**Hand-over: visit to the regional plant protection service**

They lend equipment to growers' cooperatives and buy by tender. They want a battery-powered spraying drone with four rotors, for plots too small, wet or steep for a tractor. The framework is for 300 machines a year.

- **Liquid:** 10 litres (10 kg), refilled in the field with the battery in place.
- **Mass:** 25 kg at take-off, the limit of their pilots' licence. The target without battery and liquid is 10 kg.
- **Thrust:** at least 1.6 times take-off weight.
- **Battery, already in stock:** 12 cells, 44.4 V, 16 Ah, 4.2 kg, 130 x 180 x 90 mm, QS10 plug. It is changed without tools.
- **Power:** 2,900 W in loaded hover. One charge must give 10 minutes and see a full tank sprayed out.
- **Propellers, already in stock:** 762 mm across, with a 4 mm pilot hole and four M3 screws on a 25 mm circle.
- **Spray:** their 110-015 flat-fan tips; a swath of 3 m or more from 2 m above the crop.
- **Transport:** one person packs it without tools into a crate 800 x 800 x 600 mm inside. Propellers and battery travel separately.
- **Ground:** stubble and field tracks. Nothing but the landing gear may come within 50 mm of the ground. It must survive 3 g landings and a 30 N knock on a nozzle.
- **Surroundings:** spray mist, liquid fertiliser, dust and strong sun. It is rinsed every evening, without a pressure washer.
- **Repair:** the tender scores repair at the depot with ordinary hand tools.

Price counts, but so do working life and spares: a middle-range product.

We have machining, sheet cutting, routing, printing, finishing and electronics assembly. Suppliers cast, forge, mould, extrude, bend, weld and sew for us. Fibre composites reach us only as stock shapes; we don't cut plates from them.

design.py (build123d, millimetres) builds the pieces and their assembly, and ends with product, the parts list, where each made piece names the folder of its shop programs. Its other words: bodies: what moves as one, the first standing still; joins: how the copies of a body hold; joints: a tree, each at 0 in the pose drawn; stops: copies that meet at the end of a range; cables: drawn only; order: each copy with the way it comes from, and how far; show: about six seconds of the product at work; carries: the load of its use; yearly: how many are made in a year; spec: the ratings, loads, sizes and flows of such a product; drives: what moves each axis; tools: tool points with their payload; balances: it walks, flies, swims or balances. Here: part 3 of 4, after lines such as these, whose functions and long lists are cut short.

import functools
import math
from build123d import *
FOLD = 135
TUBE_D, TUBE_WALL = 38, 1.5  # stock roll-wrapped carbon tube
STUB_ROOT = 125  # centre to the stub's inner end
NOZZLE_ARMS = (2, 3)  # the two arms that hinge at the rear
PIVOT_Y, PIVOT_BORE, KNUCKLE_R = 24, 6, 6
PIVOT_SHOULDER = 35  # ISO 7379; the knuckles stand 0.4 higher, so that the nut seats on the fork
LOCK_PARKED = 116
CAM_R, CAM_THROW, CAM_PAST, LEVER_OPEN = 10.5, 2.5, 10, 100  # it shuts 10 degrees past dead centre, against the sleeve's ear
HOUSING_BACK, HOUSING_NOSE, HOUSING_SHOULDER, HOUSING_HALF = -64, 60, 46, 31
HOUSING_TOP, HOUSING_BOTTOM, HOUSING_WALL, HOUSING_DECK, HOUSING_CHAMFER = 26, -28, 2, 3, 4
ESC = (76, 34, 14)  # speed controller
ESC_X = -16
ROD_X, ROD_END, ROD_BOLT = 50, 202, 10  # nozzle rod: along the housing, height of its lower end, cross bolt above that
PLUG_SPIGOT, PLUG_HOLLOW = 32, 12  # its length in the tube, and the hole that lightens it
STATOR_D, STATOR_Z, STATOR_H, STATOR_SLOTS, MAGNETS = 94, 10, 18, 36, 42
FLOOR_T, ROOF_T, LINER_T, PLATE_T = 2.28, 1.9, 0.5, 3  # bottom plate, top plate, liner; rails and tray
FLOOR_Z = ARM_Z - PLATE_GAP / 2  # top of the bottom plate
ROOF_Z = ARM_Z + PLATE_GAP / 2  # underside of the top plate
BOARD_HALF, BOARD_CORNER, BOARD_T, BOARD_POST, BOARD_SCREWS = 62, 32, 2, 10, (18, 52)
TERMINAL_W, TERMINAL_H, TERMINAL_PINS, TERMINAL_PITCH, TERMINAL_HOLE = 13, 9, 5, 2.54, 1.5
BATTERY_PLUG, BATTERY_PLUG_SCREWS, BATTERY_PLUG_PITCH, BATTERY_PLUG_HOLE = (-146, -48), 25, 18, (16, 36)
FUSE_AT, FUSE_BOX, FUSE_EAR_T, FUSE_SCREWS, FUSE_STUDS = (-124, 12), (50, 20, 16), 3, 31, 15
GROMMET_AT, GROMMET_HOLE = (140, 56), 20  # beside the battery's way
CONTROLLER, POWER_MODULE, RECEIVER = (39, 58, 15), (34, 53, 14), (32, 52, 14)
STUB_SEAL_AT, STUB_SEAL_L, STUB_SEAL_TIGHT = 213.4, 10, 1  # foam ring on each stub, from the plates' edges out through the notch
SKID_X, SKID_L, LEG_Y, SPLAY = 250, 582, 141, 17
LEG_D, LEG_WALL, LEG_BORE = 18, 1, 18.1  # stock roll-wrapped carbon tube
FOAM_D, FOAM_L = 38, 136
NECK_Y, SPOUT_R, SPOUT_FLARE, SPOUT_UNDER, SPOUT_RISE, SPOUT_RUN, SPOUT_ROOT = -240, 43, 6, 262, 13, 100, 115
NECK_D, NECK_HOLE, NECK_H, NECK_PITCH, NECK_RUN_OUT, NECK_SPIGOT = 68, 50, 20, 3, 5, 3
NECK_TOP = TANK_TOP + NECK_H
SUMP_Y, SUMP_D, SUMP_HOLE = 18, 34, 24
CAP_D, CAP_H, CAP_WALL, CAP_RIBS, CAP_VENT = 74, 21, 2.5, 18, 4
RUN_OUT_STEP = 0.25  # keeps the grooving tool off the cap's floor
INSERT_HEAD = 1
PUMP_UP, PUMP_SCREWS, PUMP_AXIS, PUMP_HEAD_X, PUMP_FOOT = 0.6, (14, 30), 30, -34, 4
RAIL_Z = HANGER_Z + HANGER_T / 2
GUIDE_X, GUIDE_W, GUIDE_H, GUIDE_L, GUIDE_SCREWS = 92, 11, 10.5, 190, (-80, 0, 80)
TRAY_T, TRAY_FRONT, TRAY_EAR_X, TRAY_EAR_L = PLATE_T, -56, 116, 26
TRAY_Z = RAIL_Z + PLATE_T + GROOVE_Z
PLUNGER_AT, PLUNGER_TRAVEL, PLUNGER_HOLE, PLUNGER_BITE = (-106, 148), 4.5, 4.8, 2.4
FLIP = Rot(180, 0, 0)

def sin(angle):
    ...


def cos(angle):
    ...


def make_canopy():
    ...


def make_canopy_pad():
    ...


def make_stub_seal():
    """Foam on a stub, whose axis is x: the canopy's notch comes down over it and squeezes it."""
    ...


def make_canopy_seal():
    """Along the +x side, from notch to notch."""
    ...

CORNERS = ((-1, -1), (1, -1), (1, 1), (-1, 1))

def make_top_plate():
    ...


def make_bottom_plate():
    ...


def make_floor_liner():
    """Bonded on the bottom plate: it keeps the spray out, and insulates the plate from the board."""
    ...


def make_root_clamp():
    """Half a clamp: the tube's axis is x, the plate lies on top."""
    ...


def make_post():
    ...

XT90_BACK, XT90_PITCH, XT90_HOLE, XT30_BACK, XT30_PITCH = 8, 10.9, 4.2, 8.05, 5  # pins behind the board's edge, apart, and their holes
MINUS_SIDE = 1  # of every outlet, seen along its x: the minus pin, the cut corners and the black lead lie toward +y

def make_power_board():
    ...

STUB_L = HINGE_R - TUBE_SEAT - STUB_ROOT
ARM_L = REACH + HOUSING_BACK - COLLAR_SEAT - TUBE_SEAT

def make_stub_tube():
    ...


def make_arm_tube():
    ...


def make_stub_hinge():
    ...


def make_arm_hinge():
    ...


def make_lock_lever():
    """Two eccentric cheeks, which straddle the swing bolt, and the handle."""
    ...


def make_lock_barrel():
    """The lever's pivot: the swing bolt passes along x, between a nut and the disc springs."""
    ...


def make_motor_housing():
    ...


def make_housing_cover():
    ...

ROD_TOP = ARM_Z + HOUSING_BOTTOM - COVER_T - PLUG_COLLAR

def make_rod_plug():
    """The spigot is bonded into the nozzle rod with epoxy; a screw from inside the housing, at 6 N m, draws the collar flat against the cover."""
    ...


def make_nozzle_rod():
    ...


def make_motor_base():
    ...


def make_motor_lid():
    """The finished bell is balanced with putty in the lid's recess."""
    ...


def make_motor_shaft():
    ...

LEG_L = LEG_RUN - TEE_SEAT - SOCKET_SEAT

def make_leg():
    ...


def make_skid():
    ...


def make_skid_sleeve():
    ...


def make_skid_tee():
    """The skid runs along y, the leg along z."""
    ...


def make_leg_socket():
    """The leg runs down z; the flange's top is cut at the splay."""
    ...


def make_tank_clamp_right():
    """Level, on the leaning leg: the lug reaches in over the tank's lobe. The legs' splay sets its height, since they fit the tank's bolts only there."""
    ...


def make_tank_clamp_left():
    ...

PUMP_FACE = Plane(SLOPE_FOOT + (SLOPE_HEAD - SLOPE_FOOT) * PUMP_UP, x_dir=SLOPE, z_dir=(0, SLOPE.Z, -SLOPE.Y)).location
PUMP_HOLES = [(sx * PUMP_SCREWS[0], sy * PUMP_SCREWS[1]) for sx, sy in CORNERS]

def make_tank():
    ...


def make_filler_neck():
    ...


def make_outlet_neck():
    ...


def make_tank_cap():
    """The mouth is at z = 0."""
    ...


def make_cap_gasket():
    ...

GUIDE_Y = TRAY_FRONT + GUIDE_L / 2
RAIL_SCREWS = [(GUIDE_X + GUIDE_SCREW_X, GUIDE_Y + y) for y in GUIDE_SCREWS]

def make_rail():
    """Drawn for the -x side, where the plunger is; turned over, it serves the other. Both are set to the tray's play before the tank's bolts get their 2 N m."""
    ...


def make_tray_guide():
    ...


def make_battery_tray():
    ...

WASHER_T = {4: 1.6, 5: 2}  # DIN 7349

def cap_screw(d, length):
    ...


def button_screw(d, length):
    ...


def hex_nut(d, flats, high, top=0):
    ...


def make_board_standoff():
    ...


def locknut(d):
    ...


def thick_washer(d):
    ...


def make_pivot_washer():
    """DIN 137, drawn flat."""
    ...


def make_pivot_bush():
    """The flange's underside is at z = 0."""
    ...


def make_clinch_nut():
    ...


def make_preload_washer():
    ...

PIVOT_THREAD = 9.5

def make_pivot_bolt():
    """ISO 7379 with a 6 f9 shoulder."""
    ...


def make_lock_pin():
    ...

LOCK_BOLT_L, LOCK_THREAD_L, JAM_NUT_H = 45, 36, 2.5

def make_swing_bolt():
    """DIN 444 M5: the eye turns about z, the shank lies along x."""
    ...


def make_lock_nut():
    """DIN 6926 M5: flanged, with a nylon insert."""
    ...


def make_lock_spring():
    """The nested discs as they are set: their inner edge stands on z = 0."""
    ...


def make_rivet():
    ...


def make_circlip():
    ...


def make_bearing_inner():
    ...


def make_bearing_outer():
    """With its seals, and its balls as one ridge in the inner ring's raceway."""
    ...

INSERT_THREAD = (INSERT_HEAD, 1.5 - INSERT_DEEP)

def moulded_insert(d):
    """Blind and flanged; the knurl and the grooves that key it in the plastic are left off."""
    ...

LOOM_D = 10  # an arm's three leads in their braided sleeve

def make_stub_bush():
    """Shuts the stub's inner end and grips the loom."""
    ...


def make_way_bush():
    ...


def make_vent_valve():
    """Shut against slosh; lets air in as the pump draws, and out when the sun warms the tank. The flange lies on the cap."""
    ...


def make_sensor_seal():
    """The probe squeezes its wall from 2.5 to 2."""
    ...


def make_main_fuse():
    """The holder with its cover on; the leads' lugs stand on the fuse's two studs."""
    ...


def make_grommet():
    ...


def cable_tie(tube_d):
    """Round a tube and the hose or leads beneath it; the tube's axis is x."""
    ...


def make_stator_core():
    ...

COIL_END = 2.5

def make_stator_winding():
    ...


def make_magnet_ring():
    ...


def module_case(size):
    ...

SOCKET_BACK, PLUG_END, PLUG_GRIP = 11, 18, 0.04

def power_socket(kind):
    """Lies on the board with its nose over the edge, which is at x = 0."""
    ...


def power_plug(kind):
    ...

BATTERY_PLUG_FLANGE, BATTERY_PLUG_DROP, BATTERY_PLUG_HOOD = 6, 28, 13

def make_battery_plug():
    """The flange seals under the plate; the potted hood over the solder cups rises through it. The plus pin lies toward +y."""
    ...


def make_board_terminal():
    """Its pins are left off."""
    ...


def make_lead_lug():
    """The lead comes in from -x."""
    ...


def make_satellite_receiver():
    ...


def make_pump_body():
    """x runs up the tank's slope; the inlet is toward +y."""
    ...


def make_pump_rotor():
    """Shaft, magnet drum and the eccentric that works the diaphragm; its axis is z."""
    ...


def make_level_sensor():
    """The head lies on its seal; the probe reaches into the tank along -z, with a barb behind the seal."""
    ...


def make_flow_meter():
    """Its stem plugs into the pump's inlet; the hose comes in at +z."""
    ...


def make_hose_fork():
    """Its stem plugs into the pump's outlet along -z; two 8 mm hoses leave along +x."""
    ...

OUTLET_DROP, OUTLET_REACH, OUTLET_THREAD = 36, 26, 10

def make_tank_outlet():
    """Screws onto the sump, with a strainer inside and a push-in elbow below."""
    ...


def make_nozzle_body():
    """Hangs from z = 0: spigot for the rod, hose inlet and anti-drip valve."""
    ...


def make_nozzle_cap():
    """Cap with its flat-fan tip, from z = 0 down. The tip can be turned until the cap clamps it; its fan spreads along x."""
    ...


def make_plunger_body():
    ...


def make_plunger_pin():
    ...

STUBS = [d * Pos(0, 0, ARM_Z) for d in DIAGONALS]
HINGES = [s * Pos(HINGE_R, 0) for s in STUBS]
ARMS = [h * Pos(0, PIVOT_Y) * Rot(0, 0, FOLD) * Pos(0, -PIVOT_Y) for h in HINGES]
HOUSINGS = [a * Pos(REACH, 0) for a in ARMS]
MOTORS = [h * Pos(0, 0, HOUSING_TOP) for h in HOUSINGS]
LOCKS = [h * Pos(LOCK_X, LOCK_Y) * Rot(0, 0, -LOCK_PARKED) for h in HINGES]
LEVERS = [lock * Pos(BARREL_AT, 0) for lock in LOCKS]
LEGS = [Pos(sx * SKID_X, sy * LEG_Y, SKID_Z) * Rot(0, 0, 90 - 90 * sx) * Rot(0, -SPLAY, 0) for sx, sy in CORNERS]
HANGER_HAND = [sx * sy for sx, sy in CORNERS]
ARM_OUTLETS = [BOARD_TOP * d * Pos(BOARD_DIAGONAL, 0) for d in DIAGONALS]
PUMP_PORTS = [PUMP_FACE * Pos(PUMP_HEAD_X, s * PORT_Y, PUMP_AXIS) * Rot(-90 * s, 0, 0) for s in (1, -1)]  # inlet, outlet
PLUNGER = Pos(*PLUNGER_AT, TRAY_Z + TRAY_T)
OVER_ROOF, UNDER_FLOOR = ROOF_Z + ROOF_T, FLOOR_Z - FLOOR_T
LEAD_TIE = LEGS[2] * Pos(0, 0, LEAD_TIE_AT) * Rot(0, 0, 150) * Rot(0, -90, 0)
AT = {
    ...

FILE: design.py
    "Pump screw": [PUMP_FACE * Pos(x, y, INSERT_HEAD + PUMP_FOOT + WASHER_T[4]) for x, y in PUMP_HOLES],
    "Pump body": [PUMP_FACE],
    "Pump rotor": [PUMP_FACE * Pos(0, 0, PUMP_AXIS) * Rot(0, 90, 0)],
    "Flow meter": PUMP_PORTS[:1],
    "Hose fork": PUMP_PORTS[1:],
    "Rail": [Pos(0, 0, RAIL_Z), Pos(0, 0, RAIL_Z + PLATE_T) * Rot(0, 180, 0)],
    "Tray guide": [Pos(s * GUIDE_X, GUIDE_Y, RAIL_Z + PLATE_T) * Rot(0, 0, 90 - 90 * s) for s in (-1, 1)],
    "Guide screw": [Pos(s * x, y, RAIL_Z) * FLIP for s in (-1, 1) for x, y in RAIL_SCREWS],
    "Battery tray": [Pos(0, 0, TRAY_Z)],
    "Plunger body": [PLUNGER],
    "Plunger pin": [PLUNGER],
    "Plunger nut": [PLUNGER * Pos(0, 0, -TRAY_T) * FLIP],
}

if __name__ == "__main__":
    assembly = Compound(children=[
        *[place * make_bottom_plate() for place in AT["Bottom plate"]],  # Bottom plate
        *[place * make_floor_liner() for place in AT["Floor liner"]],  # Floor liner
        *[place * make_clinch_nut() for place in AT["Clinch nut"]],  # Clinch nut
        *[place * make_top_plate() for place in AT["Top plate"]],  # Top plate
        *[place * make_root_clamp() for place in AT["Root clamp"]],  # Root clamp
        *[place * cap_screw(3, 60) for place in AT["Root bolt"]],  # Root bolt
        *[place * locknut(3) for place in AT["Root nut"]],  # Root nut
        *[place * button_screw(3, 8) for place in AT["Root pin"]],  # Root pin
        *[place * make_post() for place in AT["Post"]],  # Post
        *[place * button_screw(3, 8) for place in AT["Post screw"]],  # Post screw
        *[place * make_power_board() for place in AT["Power board"]],  # Power board
        *[place * make_board_standoff() for place in AT["Board standoff"]],  # Board standoff
        *[place * button_screw(3, 6) for place in AT["Standoff screw"]],  # Standoff screw
        *[place * button_screw(3, 6) for place in AT["Board screw"]],  # Board screw
        *[place * power_socket("XT90") for place in AT["Arm socket"]],  # Arm socket
        *[place * power_plug("XT90") for place in AT["Arm plug"]],  # Arm plug
        *[place * power_socket("XT30") for place in AT["Small socket"]],  # Small socket
        *[place * power_plug("XT30") for place in AT["Small plug"]],  # Small plug
        *[place * make_board_terminal() for place in AT["Board terminal"]],  # Board terminal
        *[place * make_lead_lug() for place in AT["Lead lug"]],  # Lead lug
        *[place * button_screw(6, 8) for place in AT["Terminal screw"]],  # Terminal screw
        *[place * make_battery_plug() for place in AT["Battery plug"]],  # Battery plug
        *[place * button_screw(3, 8) for place in AT["Battery plug screw"]],  # Battery plug screw
        *[place * make_main_fuse() for place in AT["Main fuse"]],  # Main fuse
        *[place * button_screw(3, 12) for place in AT["Fuse screw"]],  # Fuse screw
        *[place * locknut(3) for place in AT["Fuse nut"]],  # Fuse nut
        *[place * make_grommet() for place in AT["Grommet"]],  # Grommet
        *[place * module_case(CONTROLLER) for place in AT["Flight controller"]],  # Flight controller
        *[place * module_case(POWER_MODULE) for place in AT["Power module"]],  # Power module
        *[place * module_case(RECEIVER) for place in AT["Receiver"]],  # Receiver
        *[place * make_satellite_receiver() for place in AT["Satellite receiver"]],  # Satellite receiver
        *[place * make_canopy() for place in AT["Canopy"]],  # Canopy
        *[place * make_canopy_seal() for place in AT["Canopy seal"]],  # Canopy seal
        *[place * make_canopy_pad() for place in AT["Canopy pad"]],  # Canopy pad
        *[place * button_screw(3, 12) for place in AT["Canopy screw"]],  # Canopy screw
        *[place * make_stub_tube() for place in AT["Stub tube"]],  # Stub tube
        *[place * make_stub_bush() for place in AT["Stub bush"]],  # Stub bush
        *[place * make_stub_seal() for place in AT["Stub seal"]],  # Stub seal
        *[place * make_stub_hinge() for place in AT["Stub hinge"]],  # Stub hinge
        *[place * make_arm_hinge() for place in AT["Arm hinge"]],  # Arm hinge
        *[place * make_arm_tube() for place in AT["Arm tube"]],  # Arm tube
        *[place * cap_screw(3, 12) for place in AT["Stub pinch screw"]],  # Stub pinch screw
        *[place * cap_screw(3, 12) for place in AT["Arm pinch screw"]],  # Arm pinch screw
        *[place * cap_screw(3, 12) for place in AT["Collar screw"]],  # Collar screw
        *[place * make_rivet() for place in AT["Stub rivet"]],  # Stub rivet
        *[place * make_rivet() for place in AT["Arm rivet"]],  # Arm rivet
        *[place * make_pivot_bolt() for place in AT["Pivot bolt"]],  # Pivot bolt
        *[place * locknut(5) for place in AT["Pivot nut"]],  # Pivot nut
        *[place * make_pivot_bush() for place in AT["Pivot bush"]],  # Pivot bush
        *[place * make_pivot_washer() for place in AT["Pivot washer"]],  # Pivot washer
        *[place * make_way_bush() for place in AT["Stub way bush"]],  # Stub way bush
        *[place * make_way_bush() for place in AT["Arm way bush"]],  # Arm way bush
        *[place * make_lock_pin() for place in AT["Lock pin"]],  # Lock pin
        *[place * make_swing_bolt() for place in AT["Swing bolt"]],  # Swing bolt
        *[place * hex_nut(5, 8, JAM_NUT_H) for place in AT["Jam nut"]],  # Jam nut
        *[place * make_lock_lever() for place in AT["Lock lever"]],  # Lock lever
        *[place * make_lock_barrel() for place in AT["Lock barrel"]],  # Lock barrel
        *[place * make_lock_spring() for place in AT["Lock spring"]],  # Lock spring
        *[place * make_lock_nut() for place in AT["Lock nut"]],  # Lock nut
        *[place * make_motor_housing() for place in AT["Motor housing"]],  # Motor housing
        *[place * make_housing_cover() for place in AT["Housing cover"]],  # Housing cover
        *[place * cap_screw(3, 10) for place in AT["Cover screw"]],  # Cover screw
        *[place * module_case(ESC) for place in AT["Speed controller"]],  # Speed controller
        *[place * cap_screw(4, 10) for place in AT["Motor screw"]],  # Motor screw
        *[place * make_motor_base() for place in AT["Motor base"]],  # Motor base
        *[place * make_stator_core() for place in AT["Stator core"]],  # Stator core
        *[place * make_stator_winding() for place in AT["Stator winding"]],  # Stator winding
        *[place * make_bearing_outer() for place in AT["Bearing outer ring"]],  # Bearing outer ring
        *[place * make_bearing_inner() for place in AT["Bearing inner ring"]],  # Bearing inner ring
        *[place * make_preload_washer() for place in AT["Preload washer"]],  # Preload washer
        *[place * make_magnet_ring() for place in AT["Magnet ring"]],  # Magnet ring
        *[place * make_motor_lid() for place in AT["Motor lid"]],  # Motor lid
        *[place * make_motor_shaft() for place in AT["Motor shaft"]],  # Motor shaft
        *[place * make_circlip() for place in AT["Circlip"]],  # Circlip
        *[place * make_rod_plug() for place in AT["Rod plug"]],  # Rod plug
        *[place * button_screw(6, 16) for place in AT["Rod screw"]],  # Rod screw
        *[place * make_nozzle_rod() for place in AT["Nozzle rod"]],  # Nozzle rod
        *[place * make_nozzle_body() for place in AT["Nozzle body"]],  # Nozzle body
        *[place * make_nozzle_cap() for place in AT["Nozzle cap"]],  # Nozzle cap
        *[place * cap_screw(3, 25) for place in AT["Nozzle bolt"]],  # Nozzle bolt
        *[place * locknut(3) for place in AT["Nozzle nut"]],  # Nozzle nut
        *[place * cable_tie(TUBE_D) for place in AT["Cable tie"]],  # Cable tie
        *[place * cable_tie(TUBE_D) for place in AT["Stub tie"]],  # Stub tie
        *[place * cable_tie(LEG_D) for place in AT["Leg tie"]],  # Leg tie
        *[place * make_leg_socket() for place in AT["Leg socket"]],  # Leg socket
        *[place * cap_screw(4, 12) for place in AT["Socket screw"]],  # Socket screw
        *[place * cap_screw(3, 10) for place in AT["Socket pinch screw"]],  # Socket pinch screw
        *[place * cap_screw(3, 30) for place in AT["Leg bolt"]],  # Leg bolt
        *[place * locknut(3) for place in AT["Leg nut"]],  # Leg nut
        *[place * make_leg() for place in AT["Leg"]],  # Leg
        *[place * make_skid_tee() for place in AT["Skid tee"]],  # Skid tee
        *[place * cap_screw(3, 10) for place in AT["Tee leg screw"]],  # Tee leg screw
        *[place * cap_screw(3, 10) for place in AT["Tee skid screw"]],  # Tee skid screw
        *[place * make_skid() for place in AT["Skid"]],  # Skid
        *[place * make_skid_sleeve() for place in AT["Skid sleeve"]],  # Skid sleeve
        *[place * make_tank_clamp_right() for place in AT["Tank clamp right"]],  # Tank clamp right
        *[place * make_tank_clamp_left() for place in AT["Tank clamp left"]],  # Tank clamp left
        *[place * cap_screw(3, 10) for place in AT["Tank clamp screw"]],  # Tank clamp screw
        *[place * make_tank() for place in AT["Tank"]],  # Tank
        *[place * make_filler_neck() for place in AT["Filler neck"]],  # Filler neck
        *[place * make_outlet_neck() for place in AT["Outlet neck"]],  # Outlet neck
        *[place * moulded_insert(5) for place in AT["Tank insert"]],  # Tank insert
        *[place * thick_washer(5) for place in AT["Tank washer"]],  # Tank washer
        *[place * button_screw(5, 25) for place in AT["Tank bolt"]],  # Tank bolt
        *[place * make_cap_gasket() for place in AT["Cap gasket"]],  # Cap gasket

        *[place * make_tank_cap() for place in AT["Tank cap"]],  # Tank cap
        *[place * make_vent_valve() for place in AT["Vent valve"]],  # Vent valve
        *[place * make_tank_outlet() for place in AT["Tank outlet"]],  # Tank outlet
        *[place * make_sensor_seal() for place in AT["Sensor seal"]],  # Sensor seal
        *[place * make_level_sensor() for place in AT["Level sensor"]],  # Level sensor
        *[place * moulded_insert(4) for place in AT["Pump insert"]],  # Pump insert
        *[place * thick_washer(4) for place in AT["Pump washer"]],  # Pump washer
        *[place * cap_screw(4, 12) for place in AT["Pump screw"]],  # Pump screw
        *[place * make_pump_body() for place in AT["Pump body"]],  # Pump body
        *[place * make_pump_rotor() for place in AT["Pump rotor"]],  # Pump rotor
        *[place * make_flow_meter() for place in AT["Flow meter"]],  # Flow meter
        *[place * make_hose_fork() for place in AT["Hose fork"]],  # Hose fork
        *[place * make_rail() for place in AT["Rail"]],  # Rail
        *[place * make_tray_guide() for place in AT["Tray guide"]],  # Tray guide
        *[place * button_screw(3, 10) for place in AT["Guide screw"]],  # Guide screw
        *[place * make_battery_tray() for place in AT["Battery tray"]],  # Battery tray
        *[place * make_plunger_body() for place in AT["Plunger body"]],  # Plunger body
        *[place * make_plunger_pin() for place in AT["Plunger pin"]],  # Plunger pin
        *[place * hex_nut(6, 10, 3) for place in AT["Plunger nut"]],  # Plunger nut
    ])


# ================================================================ pieces
def made(name, material, finish, **more):
    return {name: {"folder": name.lower().replace(" ", "_"), "material": material, "finish": finish, **more}}


def bought(name, sold_as, material=None, finish=None, grams=None, **more):
    given = {"material": material, "finish": finish, "grams": grams}
    return {name: {"bought": sold_as, **{key: value for key, value in given.items() if value}, **more}}


def carbon_tube(name, d, wall, length):
    """Stock tube, sold cut to length and chamfered; the holes for rivets and pins are jig-drilled."""
    grams = round(1.55e-3 * math.pi * (d - wall) * wall * length, 1)
    return bought(name, f"roll-wrapped 3K carbon-fibre tube {d:g} x {d - 2 * wall:g}, {length:.0f} long", "carbon fibre", CARBON_LOOK, grams)


def thread(male, d, pitch, start, end):
    return {"male": male, "d": d, "pitch": pitch, "from": list(start), "to": list(end)}


ALLOY, ANODISED, CARBON_LOOK, NATURAL = "aluminium 6061-T6", "#1c1c1e anodised", "#262628 plastic", "#efefe9 plastic"
LAMINATE = "phenolic laminate"
HARD_ALLOY = "aluminium 7075-T6"
STATOR = "wound outrunner stator 94 x 18, 36 slots, 100 KV on 12 cells, 4.8 N m peak"
PUMP = "diaphragm pump with brushless motor and driver, 48 V 60 W, 5 L/min, 3.5 bar, with built-in bypass safety valve and 6 mm holes in its foot"
NOZZLE = "sprayer nozzle with anti-drip valve, cap and 110-015 flat-fan tip that can be aimed, 8 mm hose"
PLUNGER_UNIT = "ring-pull index plunger M6, sprung pin 4, travel 4.5"
WAY_BUSH = "open push-in cable bush for a 33 mm bore, with rounded edges"
TIE = "cable tie 3.6 x 200, nylon, 180 N"
RIVET = "blind rivet 3.2 x 8, dome, aluminium, grip 3.5 to 5"
# Every screw in a tapped hole goes in with medium thread locker, which is not listed as a join
SCREWS = {
    "ISO4762 M3x10": ["Cover screw", "Socket pinch screw", "Tee leg screw", "Tee skid screw", "Tank clamp screw"],
    "ISO4762 M3x12": ["Stub pinch screw", "Arm pinch screw", "Collar screw"],
    "ISO4762 M3x25": ["Nozzle bolt"],
    "ISO4762 M3x30": ["Leg bolt"],
    "ISO4762 M3x60": ["Root bolt"],
    "ISO4762 M4x10": ["Motor screw"],
    "ISO4762 M4x12": ["Pump screw", "Socket screw"],
    "ISO7380 M3x6": ["Board screw", "Standoff screw"],
    "ISO7380 M3x8": ["Post screw", "Root pin", "Battery plug screw"],
    "ISO7380 M3x10": ["Guide screw"],
    "ISO7380 M3x12": ["Canopy screw", "Fuse screw"],
    "ISO7380 M5x25": ["Tank bolt"],
    "ISO7380 M6x8": ["Terminal screw"],
    "ISO7380 M6x16": ["Rod screw"],
    "ISO10511 M3": ["Root nut", "Leg nut", "Fuse nut", "Nozzle nut"],
    "ISO7040 M5": ["Pivot nut"],
    "ISO4035 M5": ["Jam nut"],
    "ISO4035 M6": ["Plunger nut"],
    "ISO2338 5x22": ["Lock pin"],
    "CLINCH M4": ["Clinch nut"],
    "DIN137 M6": ["Pivot washer"],
}
PIECES = {
    **made("Canopy", "ABS capped with ASA", "#e9eaf6 plastic"),
    **made("Canopy pad", "rubber EPDM", "black rubber"),
    **made("Canopy seal", "foam", "black rubber"),
    **made("Stub seal", "foam", "black rubber"),
    **made("Top plate", HARD_ALLOY, ANODISED),
    **made("Bottom plate", HARD_ALLOY, ANODISED),
    **made("Floor liner", "PET", CARBON_LOOK),
    **made("Root clamp", ALLOY, ANODISED),
    **made("Post", ALLOY, ANODISED),
    **made("Power board", "FR4", "green plastic"),
    **made("Stub hinge", ALLOY, ANODISED),
    **made("Arm hinge", ALLOY, ANODISED),
    **made("Lock lever", HARD_ALLOY, ANODISED),
    **made("Lock barrel", "stainless steel 303", "stainless steel"),
    **made("Motor housing", ALLOY, ANODISED),
    **made("Housing cover", HARD_ALLOY, ANODISED),
    **made("Motor base", ALLOY, "aluminium"),
    **made("Motor lid", ALLOY, ANODISED),
    **made("Motor shaft", "steel C45", "brass"),
    **made("Rod plug", ALLOY, ANODISED),
    **made("Leg socket", ALLOY, ANODISED),
    **made("Skid tee", ALLOY, ANODISED),
    **made("Skid sleeve", "foam", "black rubber"),
    **made("Tank clamp right", ALLOY, ANODISED),
    **made("Tank clamp left", ALLOY, ANODISED),
    **made("Tank", "HDPE", NATURAL),
    **made("Filler neck", "HDPE", NATURAL, threads=[thread(True, NECK_D, NECK_PITCH, (0, 0, NECK_H), (0, 0, NECK_RUN_OUT))]),
    **made("Outlet neck", "HDPE", NATURAL, threads=[thread(True, SUMP_D, NECK_PITCH, (0, 0, NECK_H), (0, 0, NECK_RUN_OUT))]),
    **made("Tank cap", "PP", NATURAL, threads=[thread(False, NECK_D, NECK_PITCH, (0, 0, 0), (0, 0, CAP_H - CAP_WALL - RUN_OUT_STEP - NECK_RUN_OUT))]),
    **made("Cap gasket", "foam", "black rubber"),
    **made("Rail", LAMINATE, CARBON_LOOK),
    **made("Tray guide", "aluminium 6063-T6", ANODISED),
    **made("Battery tray", LAMINATE, CARBON_LOOK),
    **{name: {"bought": size, "finish": "stainless steel"} for size, names in SCREWS.items() for name in names},
    **carbon_tube("Stub tube", TUBE_D, TUBE_WALL, STUB_L),
    **carbon_tube("Arm tube", TUBE_D, TUBE_WALL, ARM_L),
    **carbon_tube("Leg", LEG_D, LEG_WALL, LEG_L),
    **carbon_tube("Skid", LEG_D, LEG_WALL, SKID_L),
    **carbon_tube("Nozzle rod", LEG_D, LEG_WALL, ROD_TOP - ROD_END),
    **bought("Pivot bolt", "shoulder screw 6 x 35, M5, ISO 7379, stainless", "stainless steel 304", "stainless steel", 11,
             threads=[thread(True, 5, 0.8, (0, 0, -PIVOT_SHOULDER - PIVOT_THREAD), (0, 0, -PIVOT_SHOULDER))]),
    **bought("Pivot bush", "flanged composite bush 6 x 8 x 8, flange 12", "mild steel strip with sintered bronze and PTFE lining", "tin-plated steel", 1.79),
    **bought("Lock nut", "flanged nylon-insert nut DIN 6926 M5, stainless", "stainless steel 304", "stainless steel", 2, threads=[thread(False, 5, 0.8, (0, 0, 0), (0, 0, 7.1))]),
    **bought("Lock spring", "five nested disc springs 12 x 5.2 x 0.6, stainless, 1900 N at 3.14 high", "stainless spring steel 301", "stainless steel", 2.2),
    **bought("Swing bolt", "swing bolt DIN 444 LB M5 x 45, threaded to the eye", "stainless steel 304", "stainless steel", 10,
             threads=[thread(True, 5, 0.8, (LOCK_BOLT_L, 0, 0), (LOCK_BOLT_L - LOCK_THREAD_L, 0, 0))]),
    **bought("Stub rivet", RIVET, "aluminium", "aluminium", 0.4, set=True),
    **bought("Arm rivet", RIVET, "aluminium", "aluminium", 0.4, set=True),
    **bought("Bearing outer ring", "BEARING 6901"),
    **bought("Bearing inner ring", "BEARING 6901"),
    **bought("Preload washer", "wave spring washer for bearing 625, 15.6 x 12.8 x 0.2, 20 N", "spring steel", "bright steel", 0.098, flexible=True),
    **bought("Circlip", "shaft circlip DIN 471 12 x 1, groove 11.5 x 1.1", "spring steel", "blackened spring steel", 0.5),
    **bought("Stator core", STATOR, "silicon steel on an aluminium carrier", "steel", 220),
    **bought("Stator winding", STATOR, "copper", "copper", 120),
    **bought("Magnet ring", "outrunner rotor ring 104 x 26, bore 100.4 H7, with 42 magnets", "steel and neodymium", "#141416 paint", 180),
    **bought("Speed controller", "potted brushless speed controller, 6 to 14 cells, 80 A, 120 A peak", "aluminium and epoxy", "black plastic", 80),
    **bought("Flight controller", "agricultural flight controller with inertial sensors and barometer, 5 V 3 W", "aluminium", "dark grey paint", 50),
    **bought("Power module", "power module 12 to 60 V in, 5 V 3 A out, with voltage sensing", "aluminium", "black plastic", 35),
    **bought("Receiver", "2.4 GHz receiver with S.BUS and telemetry, 5 V 1 W", "ABS", "black plastic", 15),
    **bought("Satellite receiver", "GNSS receiver with patch aerial and compass, CAN, 5 V 1 W", "ABS", "white plastic", 33),
    **bought("Arm socket", "XT90PW-F board socket, 45 A, 90 A peak", "PA6", "yellow plastic", 8),
    **bought("Arm plug", "XT90 cable plug, 45 A, 90 A peak", "PA6", "yellow plastic", 7),
    **bought("Small socket", "XT30PW-F board socket, 15 A, 30 A peak", "PA6", "yellow plastic", 2),
    **bought("Small plug", "XT30 cable plug, 15 A, 30 A peak", "PA6", "yellow plastic", 1.5),
    **bought("Battery plug", "QS10 anti-spark panel plug with flange gasket and potted hood, 180 A, 300 A peak", "PA6", "#e8a020 plastic", 45,
             threads=[thread(False, 3, 0.5, (0, y, 0), (0, y, -BATTERY_PLUG_FLANGE)) for y in (-BATTERY_PLUG_SCREWS, BATTERY_PLUG_SCREWS)]),
    **bought("Board terminal", "high-current board terminal M6, 13 x 13, 25 pins, 250 A", "brass", "tin-plated brass", 11,
             threads=[thread(False, 6, 1, (0, 0, TERMINAL_H), (0, 0, 1))]),
    **bought("Lead lug", "tubular ring lug M6 for 6 AWG, in a heat-shrink sleeve", "copper", "tin-plated copper", 5),
    **bought("Board standoff", "hexagon standoff M3 x 10, female-female, 5.5 across flats, brass", "brass", "brass", 1.76,
             threads=[thread(False, 3, 0.5, (0, 0, z), (0, 0, BOARD_POST / 2)) for z in (0, BOARD_POST)]),
    **bought("Main fuse", "MIDI bolt-down fuse 175 A 58 V in a sealed holder, M5 studs", "PA6-GF30 and copper", "black plastic", 30),
    **bought("Stub bush", "slit push-in cable bung for a 35 mm bore and a 10 mm loom", "rubber EPDM", "black rubber", 3.3, flexible=True),
    **bought("Stub way bush", WAY_BUSH, "PA6", "black plastic", 2.5),
    **bought("Arm way bush", WAY_BUSH, "PA6", "black plastic", 2.5),
    **bought("Grommet", "push-in taper grommet, hole 20, bore 12, panel 2.3", "rubber", "black rubber", 2.2, flexible=True),
    **bought("Cable tie", TIE, "pa66", "black plastic", 1, flexible=True),
    **bought("Stub tie", TIE, "pa66", "black plastic", 1, flexible=True),
    **bought("Leg tie", TIE, "pa66", "black plastic", 1, flexible=True),
    **bought("Tank insert", "blind flanged mould-in insert M5, knurled and grooved", "brass", "brass", 5.5,
             threads=[thread(False, 5, 0.8, *[(0, 0, z) for z in INSERT_THREAD])]),
    **bought("Pump insert", "blind flanged mould-in insert M4, knurled and grooved", "brass", "brass", 6,
             threads=[thread(False, 4, 0.7, *[(0, 0, z) for z in INSERT_THREAD])]),
    **bought("Tank washer", "thick washer DIN 7349 M5, 15 x 2, stainless", "stainless steel 304", "stainless steel", 2.4),
    **bought("Pump washer", "thick washer DIN 7349 M4, 12 x 1.6, stainless", "stainless steel 304", "stainless steel", 1.2),
    **bought("Pump body", PUMP, "PA6-GF30", "black plastic", 290),
    **bought("Pump rotor", PUMP, "stainless steel 304 and ferrite", "stainless steel", 70),
    **bought("Flow meter", "turbine flow meter 0.3 to 6 L/min, 5 V, 12 mm push-in", "acetal", "black plastic", 25),
    **bought("Hose fork", "push-in branch elbow, 12 mm stem to two 8 mm hoses", "PBT", "black plastic", 14),
    **bought("Level sensor", "liquid level probe, 5 V, 8 mm barbed stem", "PP", "black plastic", 7),
    **bought("Sensor seal", "top-hat tank grommet, hole 12, stem 8", "rubber EPDM", "black rubber", 1, flexible=True),
    **bought("Vent valve", "push-in two-way slit vent valve for a 4 mm hole, opens at 20 mbar", "silicone", "white rubber", 0.1, flexible=True),
    **bought("Tank outlet", "sprayer tank outlet with strainer, seal and 12 mm push-in elbow", "PP", "black plastic", 24, threads=[thread(False, SUMP_D, NECK_PITCH, (0, 0, OUTLET_THREAD), (0, 0, 0))]),
    **bought("Nozzle body", NOZZLE, "PA6-GF30", "black plastic", 30),
    **bought("Nozzle cap", NOZZLE, "acetal", "#12b048 plastic", 9),
    **bought("Plunger body", PLUNGER_UNIT, "stainless steel 303", "stainless steel", 8, threads=[thread(True, 6, 1, (0, 0, 0), (0, 0, -TRAY_T - 4))]),
    **bought("Plunger pin", PLUNGER_UNIT, "stainless steel 303", "stainless steel", 5),
}


# ================================================================ bodies, joints and joins
def copy(name, k=0):
    return f"{name}-{k + 1}"


def share(name, k, among=4):
    """Of a piece's copies, the numbers of those that belong to arm, leg or nozzle k."""
    each = len(AT[name]) // among
    return range(k * each, (k + 1) * each)


def copies(names, k=0, among=4):
    return [copy(name, i) for name in names for i in share(name, k, among)]


def point(place, *at):
    return [round(v, 3) for v in (place * Pos(*at)).position] if at else [round(v, 3) for v in place.position]


def way(place, *along):
    return [round(v, 5) for v in (place * Pos(*along)).position - place.position]


ARM_PARTS = ["Arm hinge", "Arm tube", "Arm pinch screw", "Collar screw", "Arm rivet", "Motor housing", "Housing cover", "Cover screw", "Speed controller",
             "Motor screw", "Motor base", "Stator core", "Stator winding", "Bearing outer ring", "Pivot bush", "Arm way bush"]
NOZZLE_PARTS = ["Rod plug", "Rod screw", "Nozzle rod", "Nozzle body", "Nozzle cap", "Nozzle bolt", "Nozzle nut", "Cable tie"]
ROTOR_PARTS = ["Motor lid", "Magnet ring", "Motor shaft", "Bearing inner ring", "Preload washer", "Circlip"]
BOLT_PARTS = ["Swing bolt", "Jam nut", "Lock barrel", "Lock spring", "Lock nut"]
Z = [0, 0, 1]
SWUNG_BACK, FLIPPED_BACK = -1, -32.8  # there the open lever meets the stub's ear, and the arm's fork
FOUR = range(4)

BODIES = {"frame": ["Bottom plate-1"], "pump shaft": ["Pump rotor-1"], "cap": ["Tank cap-1", "Cap gasket-1", "Vent valve-1"],
          "tray": ["Battery tray-1", "Plunger body-1", "Plunger nut-1"], "tray pin": ["Plunger pin-1"]}
JOINTS, STOPS, DRIVES, JOINS = [], [], [], []
for k in FOUR:
    fold, rotor, swing, cam = (f"{name} {k + 1}" for name in ("fold", "rotor", "lock swing", "lock cam"))
    arm, bell, bolt, lever = (f"{name} {k + 1}" for name in ("arm", "bell", "swing bolt", "lever"))
    BODIES[arm] = copies(ARM_PARTS, k) + (copies(NOZZLE_PARTS, NOZZLE_ARMS.index(k), 2) if k in NOZZLE_ARMS else [])
    BODIES[bell], BODIES[bolt], BODIES[lever] = copies(ROTOR_PARTS, k), copies(BOLT_PARTS, k), [copy("Lock lever", k)]
    halves = [copy("Arm hinge", k), copy("Stub hinge", k)]
    JOINTS += [
        {"name": fold, "type": "hinge", "on": "frame", "moves": arm, "at": point(HINGES[k], 0, PIVOT_Y), "axis": Z, "range": [-FOLD, 0],
         "holds_by": [copy("Pivot washer", k), copy("Pivot bush", 2 * k)]},
        {"name": rotor, "type": "hinge", "on": arm, "moves": bell, "at": point(MOTORS[k]), "axis": Z},
        {"name": swing, "type": "hinge", "on": "frame", "moves": bolt, "at": point(LOCKS[k]), "axis": Z, "range": [SWUNG_BACK, LOCK_PARKED], "after": {fold: -FOLD}},
        {"name": cam, "type": "hinge", "on": bolt, "moves": lever, "at": point(LEVERS[k]), "axis": Z, "range": [FLIPPED_BACK, LEVER_OPEN],
         "after": {fold: -FOLD, swing: LOCK_PARKED}}]
    STOPS += [{"joint": fold, "at": -FOLD, "between": halves}, {"joint": fold, "at": 0, "between": halves},
              {"joint": swing, "at": LOCK_PARKED, "between": [copy("Swing bolt", k), halves[0]]}, {"joint": cam, "at": LEVER_OPEN, "between": [copy("Lock lever", k), halves[0]]}]
    DRIVES.append({"joint": rotor, "by": [copy("Stator core", k), copy("Magnet ring", k)], "rated": 2.6, "peak": 4.8, "speed": 4300 * 6, "brake": False})
    for a, b, how in (("Stub tube", "Stub hinge", "clamp"), ("Arm tube", "Arm hinge", "clamp"), ("Arm tube", "Motor housing", "clamp"), ("Lock pin", "Stub hinge", "press"),
                      ("Stub rivet", "Stub tube", "stake"), ("Speed controller", "Housing cover", "glue"), ("Stator core", "Motor base", "glue"), ("Magnet ring", "Motor lid", "press"),
                      ("Motor shaft", "Motor lid", "press"), ("Circlip", "Motor shaft", "snap"), ("Leg", "Leg socket", "clamp"), ("Leg", "Skid tee", "clamp"), ("Arm plug", "Arm socket", "press"),
                      ("Stub bush", "Stub tube", "press"), ("Stub seal", "Stub tube", "press"), ("Stub way bush", "Stub hinge", "press"), ("Arm way bush", "Arm hinge", "press")):
        JOINS.append([copy(a, k), copy(b, k), how])
    JOINS += [[name, copy("Motor base", k), "press"] for name in copies(["Bearing outer ring"], k)]
    JOINS += [[name, copy("Arm hinge", k), "press"] for name in copies(["Pivot bush"], k)]
    JOINS += [[name, "Bottom plate-1", "press"] for name in copies(["Clinch nut"], k)]
    JOINS += [[name, copy("Arm tube", k), "stake"] for name in copies(["Arm rivet"], k)]
    JOINS += [[copy("Stub tube", k), copy("Root clamp", i + upper), "clamp"] for i in (2 * k, 2 * k + 1) for upper in (0, 8)]
    skid = copy("Skid", CORNERS[k][0] > 0)
    JOINS += [[skid, copy("Skid tee", k), "clamp"], [copy("Skid sleeve", k), skid, "press"], [copy("Arm socket", k), "Power board-1", "solder"],
              [copy("Leg", k), copy("Tank clamp right" if HANGER_HAND[k] > 0 else "Tank clamp left", k // 2), "clamp"],
              [copy("Tank insert", k), "Tank-1", "overmould"], [copy("Pump insert", k), "Tank-1", "overmould"],
              [copy("Canopy pad", k), "Canopy-1", "glue"], [copy("Canopy seal", k), "Canopy-1", "glue"]]
for n, k in enumerate(NOZZLE_ARMS):
    JOINS += [[copy("Rod plug", n), copy("Nozzle rod", n), "glue"], [copy("Board terminal", n), "Power board-1", "solder"],
              [copy("Small socket", n), "Power board-1", "solder"], [copy("Small plug", n), copy("Small socket", n), "press"]]
    JOINS += [[name, copy("Arm tube", k), "tie"] for name in copies(["Cable tie"], n, 2)]
    JOINS += [[copy("Stub tie", n), copy("Stub tube", k), "tie"], [copy("Leg tie", n), copy("Leg", k), "tie"]]
JOINS += [[copy(name), "Top plate-1", "glue"] for name in ("Flight controller", "Power module", "Receiver", "Satellite receiver")]  # double-sided foam tape
JOINS += [[copy(name), "Tank-1", "weld"] for name in ("Filler neck", "Outlet neck")]  # spin-welded
JOINS += [[copy(name), "Pump body-1", "press"] for name in ("Flow meter", "Hose fork")]  # held by the ports' push-in collets and O-rings
JOINS += [["Sensor seal-1", "Tank-1", "snap"], ["Level sensor-1", "Sensor seal-1", "press"], ["Vent valve-1", "Tank cap-1", "snap"], ["Cap gasket-1", "Tank cap-1", "press"],
          ["Grommet-1", "Bottom plate-1", "snap"], ["Floor liner-1", "Bottom plate-1", "glue"], ["Leg tie-3", "Leg-3", "tie"]]
JOINTS += [
    {"name": "pump", "type": "hinge", "on": "frame", "moves": "pump shaft", "at": point(AT["Pump rotor"][0]), "axis": way(PUMP_FACE, 1, 0, 0)},
    {"name": "cap", "type": "screw", "on": "frame", "moves": "cap", "at": [0, NECK_Y, NECK_TOP], "axis": Z, "pitch": NECK_PITCH, "range": [0, 360 * 6], "comes_out": True},
    {"name": "tray", "type": "slide", "on": "frame", "moves": "tray", "at": [0, GUIDE_Y, TRAY_Z], "axis": [0, 1, 0], "range": [0, GUIDE_L], "after": {"tray pin": PLUNGER_TRAVEL},
     "holds_by": ["Plunger pin-1", "Rail-1"], "comes_out": True},
    {"name": "tray pin", "type": "slide", "on": "tray", "moves": "tray pin", "at": point(PLUNGER), "axis": Z, "range": [0, PLUNGER_TRAVEL]}]
STOPS.append({"joint": "tray", "at": 0, "between": ["Battery tray-1", "Tray guide-1"]})
DRIVES.append({"joint": "pump", "by": ["Pump body-1", "Pump rotor-1"], "rated": 0.13, "peak": 0.3, "speed": 3500 * 6, "brake": False})


# ================================================================ order of assembly
def put(name, k=0, along=(0, 0, 1), travel=30, together=()):
    """One copy comes in along one of its own axes."""
    return {"put": [copy(n, k) for n in (name, *together)], "from": way(AT[name][k], *along), "travel": travel}


def put_all(name, k=0, among=1, along=(0, 0, 1), travel=30):
    """A share of a piece's copies; those that come the same way go in one step."""
    steps = {}
    for i in share(name, k, among):
        step = put(name, i, along, travel)
        steps.setdefault(str([v + 0.0 for v in step["from"]]), {**step, "put": []})["put"] += step["put"]
    return list(steps.values())


def group(name, steps, along, travel):
    return [{"group": name, "steps": steps}, {"put": ["@" + name], "from": along, "travel": travel}]


BELOW = (0, 0, -1)


def motor_steps(k):
    upper, lower = share("Bearing outer ring", k)
    bell = [put("Motor lid", k), put("Motor shaft", k, travel=50), put("Magnet ring", k, BELOW, 45)]
    return [put("Motor base", k), put("Bearing outer ring", upper, Z, 10, ["Bearing inner ring"]), put("Bearing outer ring", lower, BELOW, 10, ["Bearing inner ring"]),
            put("Stator core", k, together=["Stator winding"]), put("Preload washer", k), *group(f"bell {k + 1}", bell, Z, 45), put("Circlip", k, BELOW, 6)]


def arm_steps(k):
    cover, ties = [put("Housing cover", k), put("Speed controller", k)], []
    if k in NOZZLE_ARMS:
        n = NOZZLE_ARMS.index(k)
        rod = [put("Nozzle rod", n), put("Rod plug", n, travel=PLUG_SPIGOT + 5), put("Nozzle body", n, BELOW, 30, ["Nozzle cap"]), put("Nozzle bolt", n), put("Nozzle nut", n)]
        cover += [*group(f"rod {n + 1}", rod, list(BELOW), 25), put("Rod screw", n)]
        ties = [{"put": copies(["Cable tie"], n, 2), "in_place": "tied"}]
    hinge = [put("Arm hinge", k), *put_all("Pivot bush", k, 4, travel=12), put("Arm way bush", k, BELOW, 12)]
    return [put("Motor housing", k), *group(f"motor {k + 1}", motor_steps(k), Z, 20), *put_all("Motor screw", k, 4, travel=55),
            *group(f"cover {k + 1}", cover, list(BELOW), 25), *put_all("Cover screw", k, 4), put("Arm tube", k, BELOW, 50),
            *group(f"knuckle {k + 1}", hinge, way(ARMS[k], -1, 0, 0), 50), *put_all("Collar screw", k, 4), *put_all("Arm pinch screw", k, 4), *put_all("Arm rivet", k, 4), *ties]


def stub_steps(k):
    """Ends with the arm hinged on: its leads are threaded through hinge, stub and bung while both ends are open."""
    lever = [put("Lock lever", k), put("Lock barrel", k)]
    return [put("Stub hinge", k), put("Stub way bush", k, BELOW, 12), {**put("Swing bolt", k), "from": way(HINGES[k], 0, -1, 0)}, put("Lock pin", k), put("Jam nut", k),
            *group(f"lever {k + 1}", lever, way(LOCKS[k], 1, 0, 0), 35), put("Lock spring", k), put("Lock nut", k),
            put("Stub tube", k, BELOW, 50), *put_all("Stub pinch screw", k, 4), put("Stub rivet", k),
            put("Stub seal", k, (-1, 0, 0), STUB_SEAL_AT + STUB_SEAL_L - STUB_ROOT + 5),
            *group(f"arm {k + 1}", arm_steps(k), way(HINGES[k], cos(45), sin(45), 0), 60),
            {**put("Pivot washer", k, travel=20), "from": way(HINGES[k], cos(22.5), -sin(22.5), 0)}, put("Pivot bolt", k, travel=45), put("Pivot nut", k), put("Stub bush", k, BELOW)]


def leg_fixings(k):
    return [put("Leg bolt", k, travel=35), put("Leg nut", k), put("Socket pinch screw", k)]


def skid_steps(n, legs):
    """The tees slide on from the ends; then the skid is pushed up on its two legs, which are parallel."""
    tees = [{**put("Skid tee", k, travel=SKID_L / 2 - LEG_Y + 20), "from": [0, CORNERS[k][1], 0]} for k in legs]
    return group(f"skid {n + 1}", [put("Skid", n), *tees, *[put("Skid sleeve", k, travel=FOAM_L + 5) for k in legs]], way(LEGS[legs[0]], *BELOW), 30)


CARRIER = [put("Battery tray"), put("Plunger body", together=["Plunger pin"]), put("Plunger nut"), *put_all("Tray guide", along=(1, 0, 0)),
           {"put": copies(["Rail"], 0, 1), "from": list(BELOW), "travel": 20}, *put_all("Guide screw")]
# The tank's clamps stay slack, and swivel on their bolts, until all four legs are in.
TANK = [put("Tank"), *put_all("Tank insert"), *put_all("Pump insert"), put("Filler neck"), put("Outlet neck"), put("Tank outlet", 0, BELOW, 60),
        put("Sensor seal"), put("Level sensor"), put("Pump body", together=["Pump rotor"]),
        *[put(name, k) for k in FOUR for name in ("Pump washer", "Pump screw")], put("Flow meter"), put("Hose fork"),
        *group("cap", [put("Tank cap"), put("Vent valve"), put("Cap gasket", 0, BELOW)], Z, 30), *put_all("Tank clamp right"), *put_all("Tank clamp left"),
        *group("battery carrier", CARRIER, Z, 20), *put_all("Tank washer"), *put_all("Tank bolt"), put("Leg", 0, BELOW, 150)]
BOARD = [put("Power board"), *put_all("Arm socket"), *put_all("Small socket"), *put_all("Board terminal")]
ORDER = [put("Bottom plate"), *put_all("Clinch nut"), put("Floor liner"), put("Grommet"), *put_all("Root clamp", 0, 2, BELOW),
         *put_all("Post"), *put_all("Post screw", 0, 2), *put_all("Battery plug", along=BELOW), *put_all("Battery plug screw"),
         put("Main fuse"), *put_all("Fuse screw"), *put_all("Fuse nut"), *put_all("Board standoff"), *put_all("Standoff screw"), *group("board", BOARD, Z, 20),
         *put_all("Board screw"), *put_all("Lead lug"), *put_all("Terminal screw")]
for k in FOUR:
    ORDER += group(f"boom {k + 1}", stub_steps(k), Z, 50)
ORDER += [*put_all("Arm plug", along=(1, 0, 0), travel=12), *put_all("Small plug", along=(1, 0, 0), travel=12), *put_all("Root clamp", 1, 2), put("Top plate"),
          *put_all("Root bolt", travel=65), *put_all("Root nut"), *put_all("Root pin"), *put_all("Post screw", 1, 2), *put_all("Leg socket", along=BELOW), *put_all("Socket screw"),
          put("Flight controller"), put("Power module"), put("Receiver"), put("Satellite receiver"), *group("tank", TANK, way(LEGS[0], *BELOW), 60), *leg_fixings(0)]
for k in (3, 1, 2):
    ORDER += [put("Leg", k, BELOW, 150), *leg_fixings(k)]
ORDER += [*put_all("Tank clamp screw"), *skid_steps(0, (0, 3)), *skid_steps(1, (1, 2)), *put_all("Tee leg screw"), *put_all("Tee skid screw"),
          {"put": copies(["Stub tie", "Leg tie"], 0, 1), "in_place": "tied"},
          *group("canopy", [put("Canopy"), *put_all("Canopy pad", along=BELOW, travel=10), *put_all("Canopy seal", along=BELOW, travel=10)], Z, 90), *put_all("Canopy screw")]


# ================================================================ cables and hoses
# Supply rails
#   44.4 V, 65 A in loaded hover, 123 A at the motors' rated torque, 160 A at the speed controllers' limit: 12-cell battery with its own protection board
#     -> one QS10 anti-spark plug (180 A, 300 A peak) -> 6 AWG leads -> bolted terminals on the power board. Plus goes through the 175 A main fuse.
#   5 V, 3 A: power module, fed from the board's front XT30 (2 A fuse) -> flight controller -> both receivers, flow meter, level sensor.
# Loads
#   Rotor 1 to 4: 16 A in hover, 30 A rated, 40 A at most each, as set in the speed controller. 60 A fuse -> XT90 outlet -> 12 AWG pair through stub, hinge and tube -> 80 A speed controller
#     -> three phase leads. Each speed controller takes its throttle from the flight controller by a signal lead along the same way.
#   Pump: 1.4 A. Side XT30 outlet (5 A fuse) -> two-core lead through the grommet -> the pump's own driver; throttle by a signal lead.
#   Flow meter and level sensor: a three-core lead each to the flight controller. Satellite receiver and compass: a CAN lead to it.
#   There is no brake, encoder or wired stop: the pilot disarms by radio, and pulls the battery plug, which cuts everything.
#   The bullet plugs of the phase leads and the servo plugs of the signal leads are not drawn
WORLD = Pos()
AHEAD, BACK, RISE, DROP = (1, 0, 0), (-1, 0, 0), (0, 0, 1), (0, 0, -1)


def via(body, place, at, along):
    return [body, point(place, *at), way(place, *Vector(along).normalized())]


def cable(d, finish, *through):
    return {"d": d, "finish": finish, "through": list(through)}


def down_the_arm(k, y, z, lag, onto):
    """Through the bung, round the pivot, and in a loose coil along the tube down onto the speed controller."""
    arm, rise = f"arm {k + 1}", COIL_PITCH / math.tau
    coil = [via(arm, ARMS[k], (COIL_AT + lag + COIL_PITCH * a / 360, -COIL_R * cos(a), -COIL_R * sin(a)), (rise, COIL_R * sin(a), -COIL_R * cos(a)))
            for a in range(0, 360 * COIL_TURNS + 1, 90)]
    return [*[via("frame", STUBS[k], (STUB_ROOT + x, y, z), AHEAD) for x in (-3, 6)], *over_the_hinge(k, y, z), *coil,
            via(arm, HOUSINGS[k], (HOUSING_BACK - 2, 2 * y, 2 * z + 2), AHEAD), via(arm, HOUSINGS[k], (onto, 2 * y, HOUSING_BOTTOM + ESC[2]), DROP)]


def over_the_hinge(k, y, z):
    return [via(body, place, (x, LOOM_Y + y, z), AHEAD) for body, place, xs in (("frame", HINGES[k], (-40, -5)), (f"arm {k + 1}", ARMS[k], (5, 30))) for x in xs]


def down_to_the_tank(x, y, *tied):
    """From the grommet beside the battery, round the leg, through its tie and down behind the tank."""
    return [via("frame", WORLD, (GROMMET_AT[0] + x, GROMMET_AT[1] + y, FLOOR_Z + 3), DROP), via("frame", WORLD, (GROMMET_AT[0] + x, GROMMET_AT[1] + y, UNDER_FLOOR - 4), DROP),
            via("frame", WORLD, (126 + x, 100, 388 + y), (-0.2, 1, -0.4)), via("frame", WORLD, (127 + x, 141 + y / 2, 362 + y), (0.35, 0.8, -1)),
            via("frame", LEAD_TIE, (0, *tied), BACK), via("frame", WORLD, (146 + x, 160 + y, 284), (0, 0.25, -1))]


def to_the_grommet(y):
    """Out of the flight controller's side, behind the receiver and down through the top plate's side window."""
    return [via("frame", WORLD, (CONTROLLER[0] / 2, y, OVER_ROOF + 7), AHEAD), via("frame", WORLD, (62, y + 16, OVER_ROOF + 7), (1, 0.2, 0)),
            via("frame", WORLD, (112, y + 24, OVER_ROOF + 4), (1, 0.25, -0.4))]


def from_controller(x, end):
    """Out of the flight controller's front (-1) or rear (1) and down through the top plate's window."""
    return [via("frame", WORLD, (x, end * CONTROLLER[1] / 2, OVER_ROOF + 7), (0, end, 0)), via("frame", WORLD, (x, end * 50, OVER_ROOF + 6), (0, end, -0.3)),
            via("frame", WORLD, (1.3 * x, end * 66, ROOF_Z - 3), (0.02 * x, end, -1))]


RED, BLACK, SIGNAL = "red rubber", "black rubber", "grey rubber"
LOOM_Y = -7  # the loom lies on the outside of the bend
COIL_AT, COIL_R, COIL_PITCH, COIL_TURNS = 72, 8, 50, 3  # it swells as the arm opens, and draws in the 75 of loom that the fold needs
CABLES = []
for k in FOUR:
    sx, sy = CORNERS[k]
    for side, lag, finish in ((-MINUS_SIDE, 0, RED), (MINUS_SIDE, 6, BLACK)):
        CABLES.append(cable(4, finish, via("frame", ARM_OUTLETS[k], (PLUG_END, side * XT90_PITCH / 2, 5), AHEAD), *down_the_arm(k, 2 * side, -1, lag, -50)))
    CABLES.append(cable(2.5, SIGNAL, *from_controller(15 * sx, sy), *down_the_arm(k, 0, 2, 11, -44)))
    CABLES.append(cable(LOOM_D, "black fabric", *over_the_hinge(k, 0, 0)))  # braided sleeve
    for y in (-5, 0, 5):  # phase leads, long enough to let the cover down
        arm = f"arm {k + 1}"
        CABLES.append(cable(3, BLACK, via(arm, HOUSINGS[k], (ESC_X + ESC[0] / 2, y, HOUSING_BOTTOM + ESC[2] / 2), AHEAD), via(arm, HOUSINGS[k], (38, y, -6), RISE),
                            via(arm, HOUSINGS[k], (22, y, 9), BACK), via(arm, HOUSINGS[k], (-21, y, 9), BACK), via(arm, MOTORS[k], (-37, y, STATOR_Z - COIL_END - 0.5), RISE)))
HOOD, FUSE_TOP = Pos(*BATTERY_PLUG, UNDER_FLOOR + BATTERY_PLUG_HOOD), Pos(*FUSE_AT, FLOOR_Z + FUSE_BOX[2])
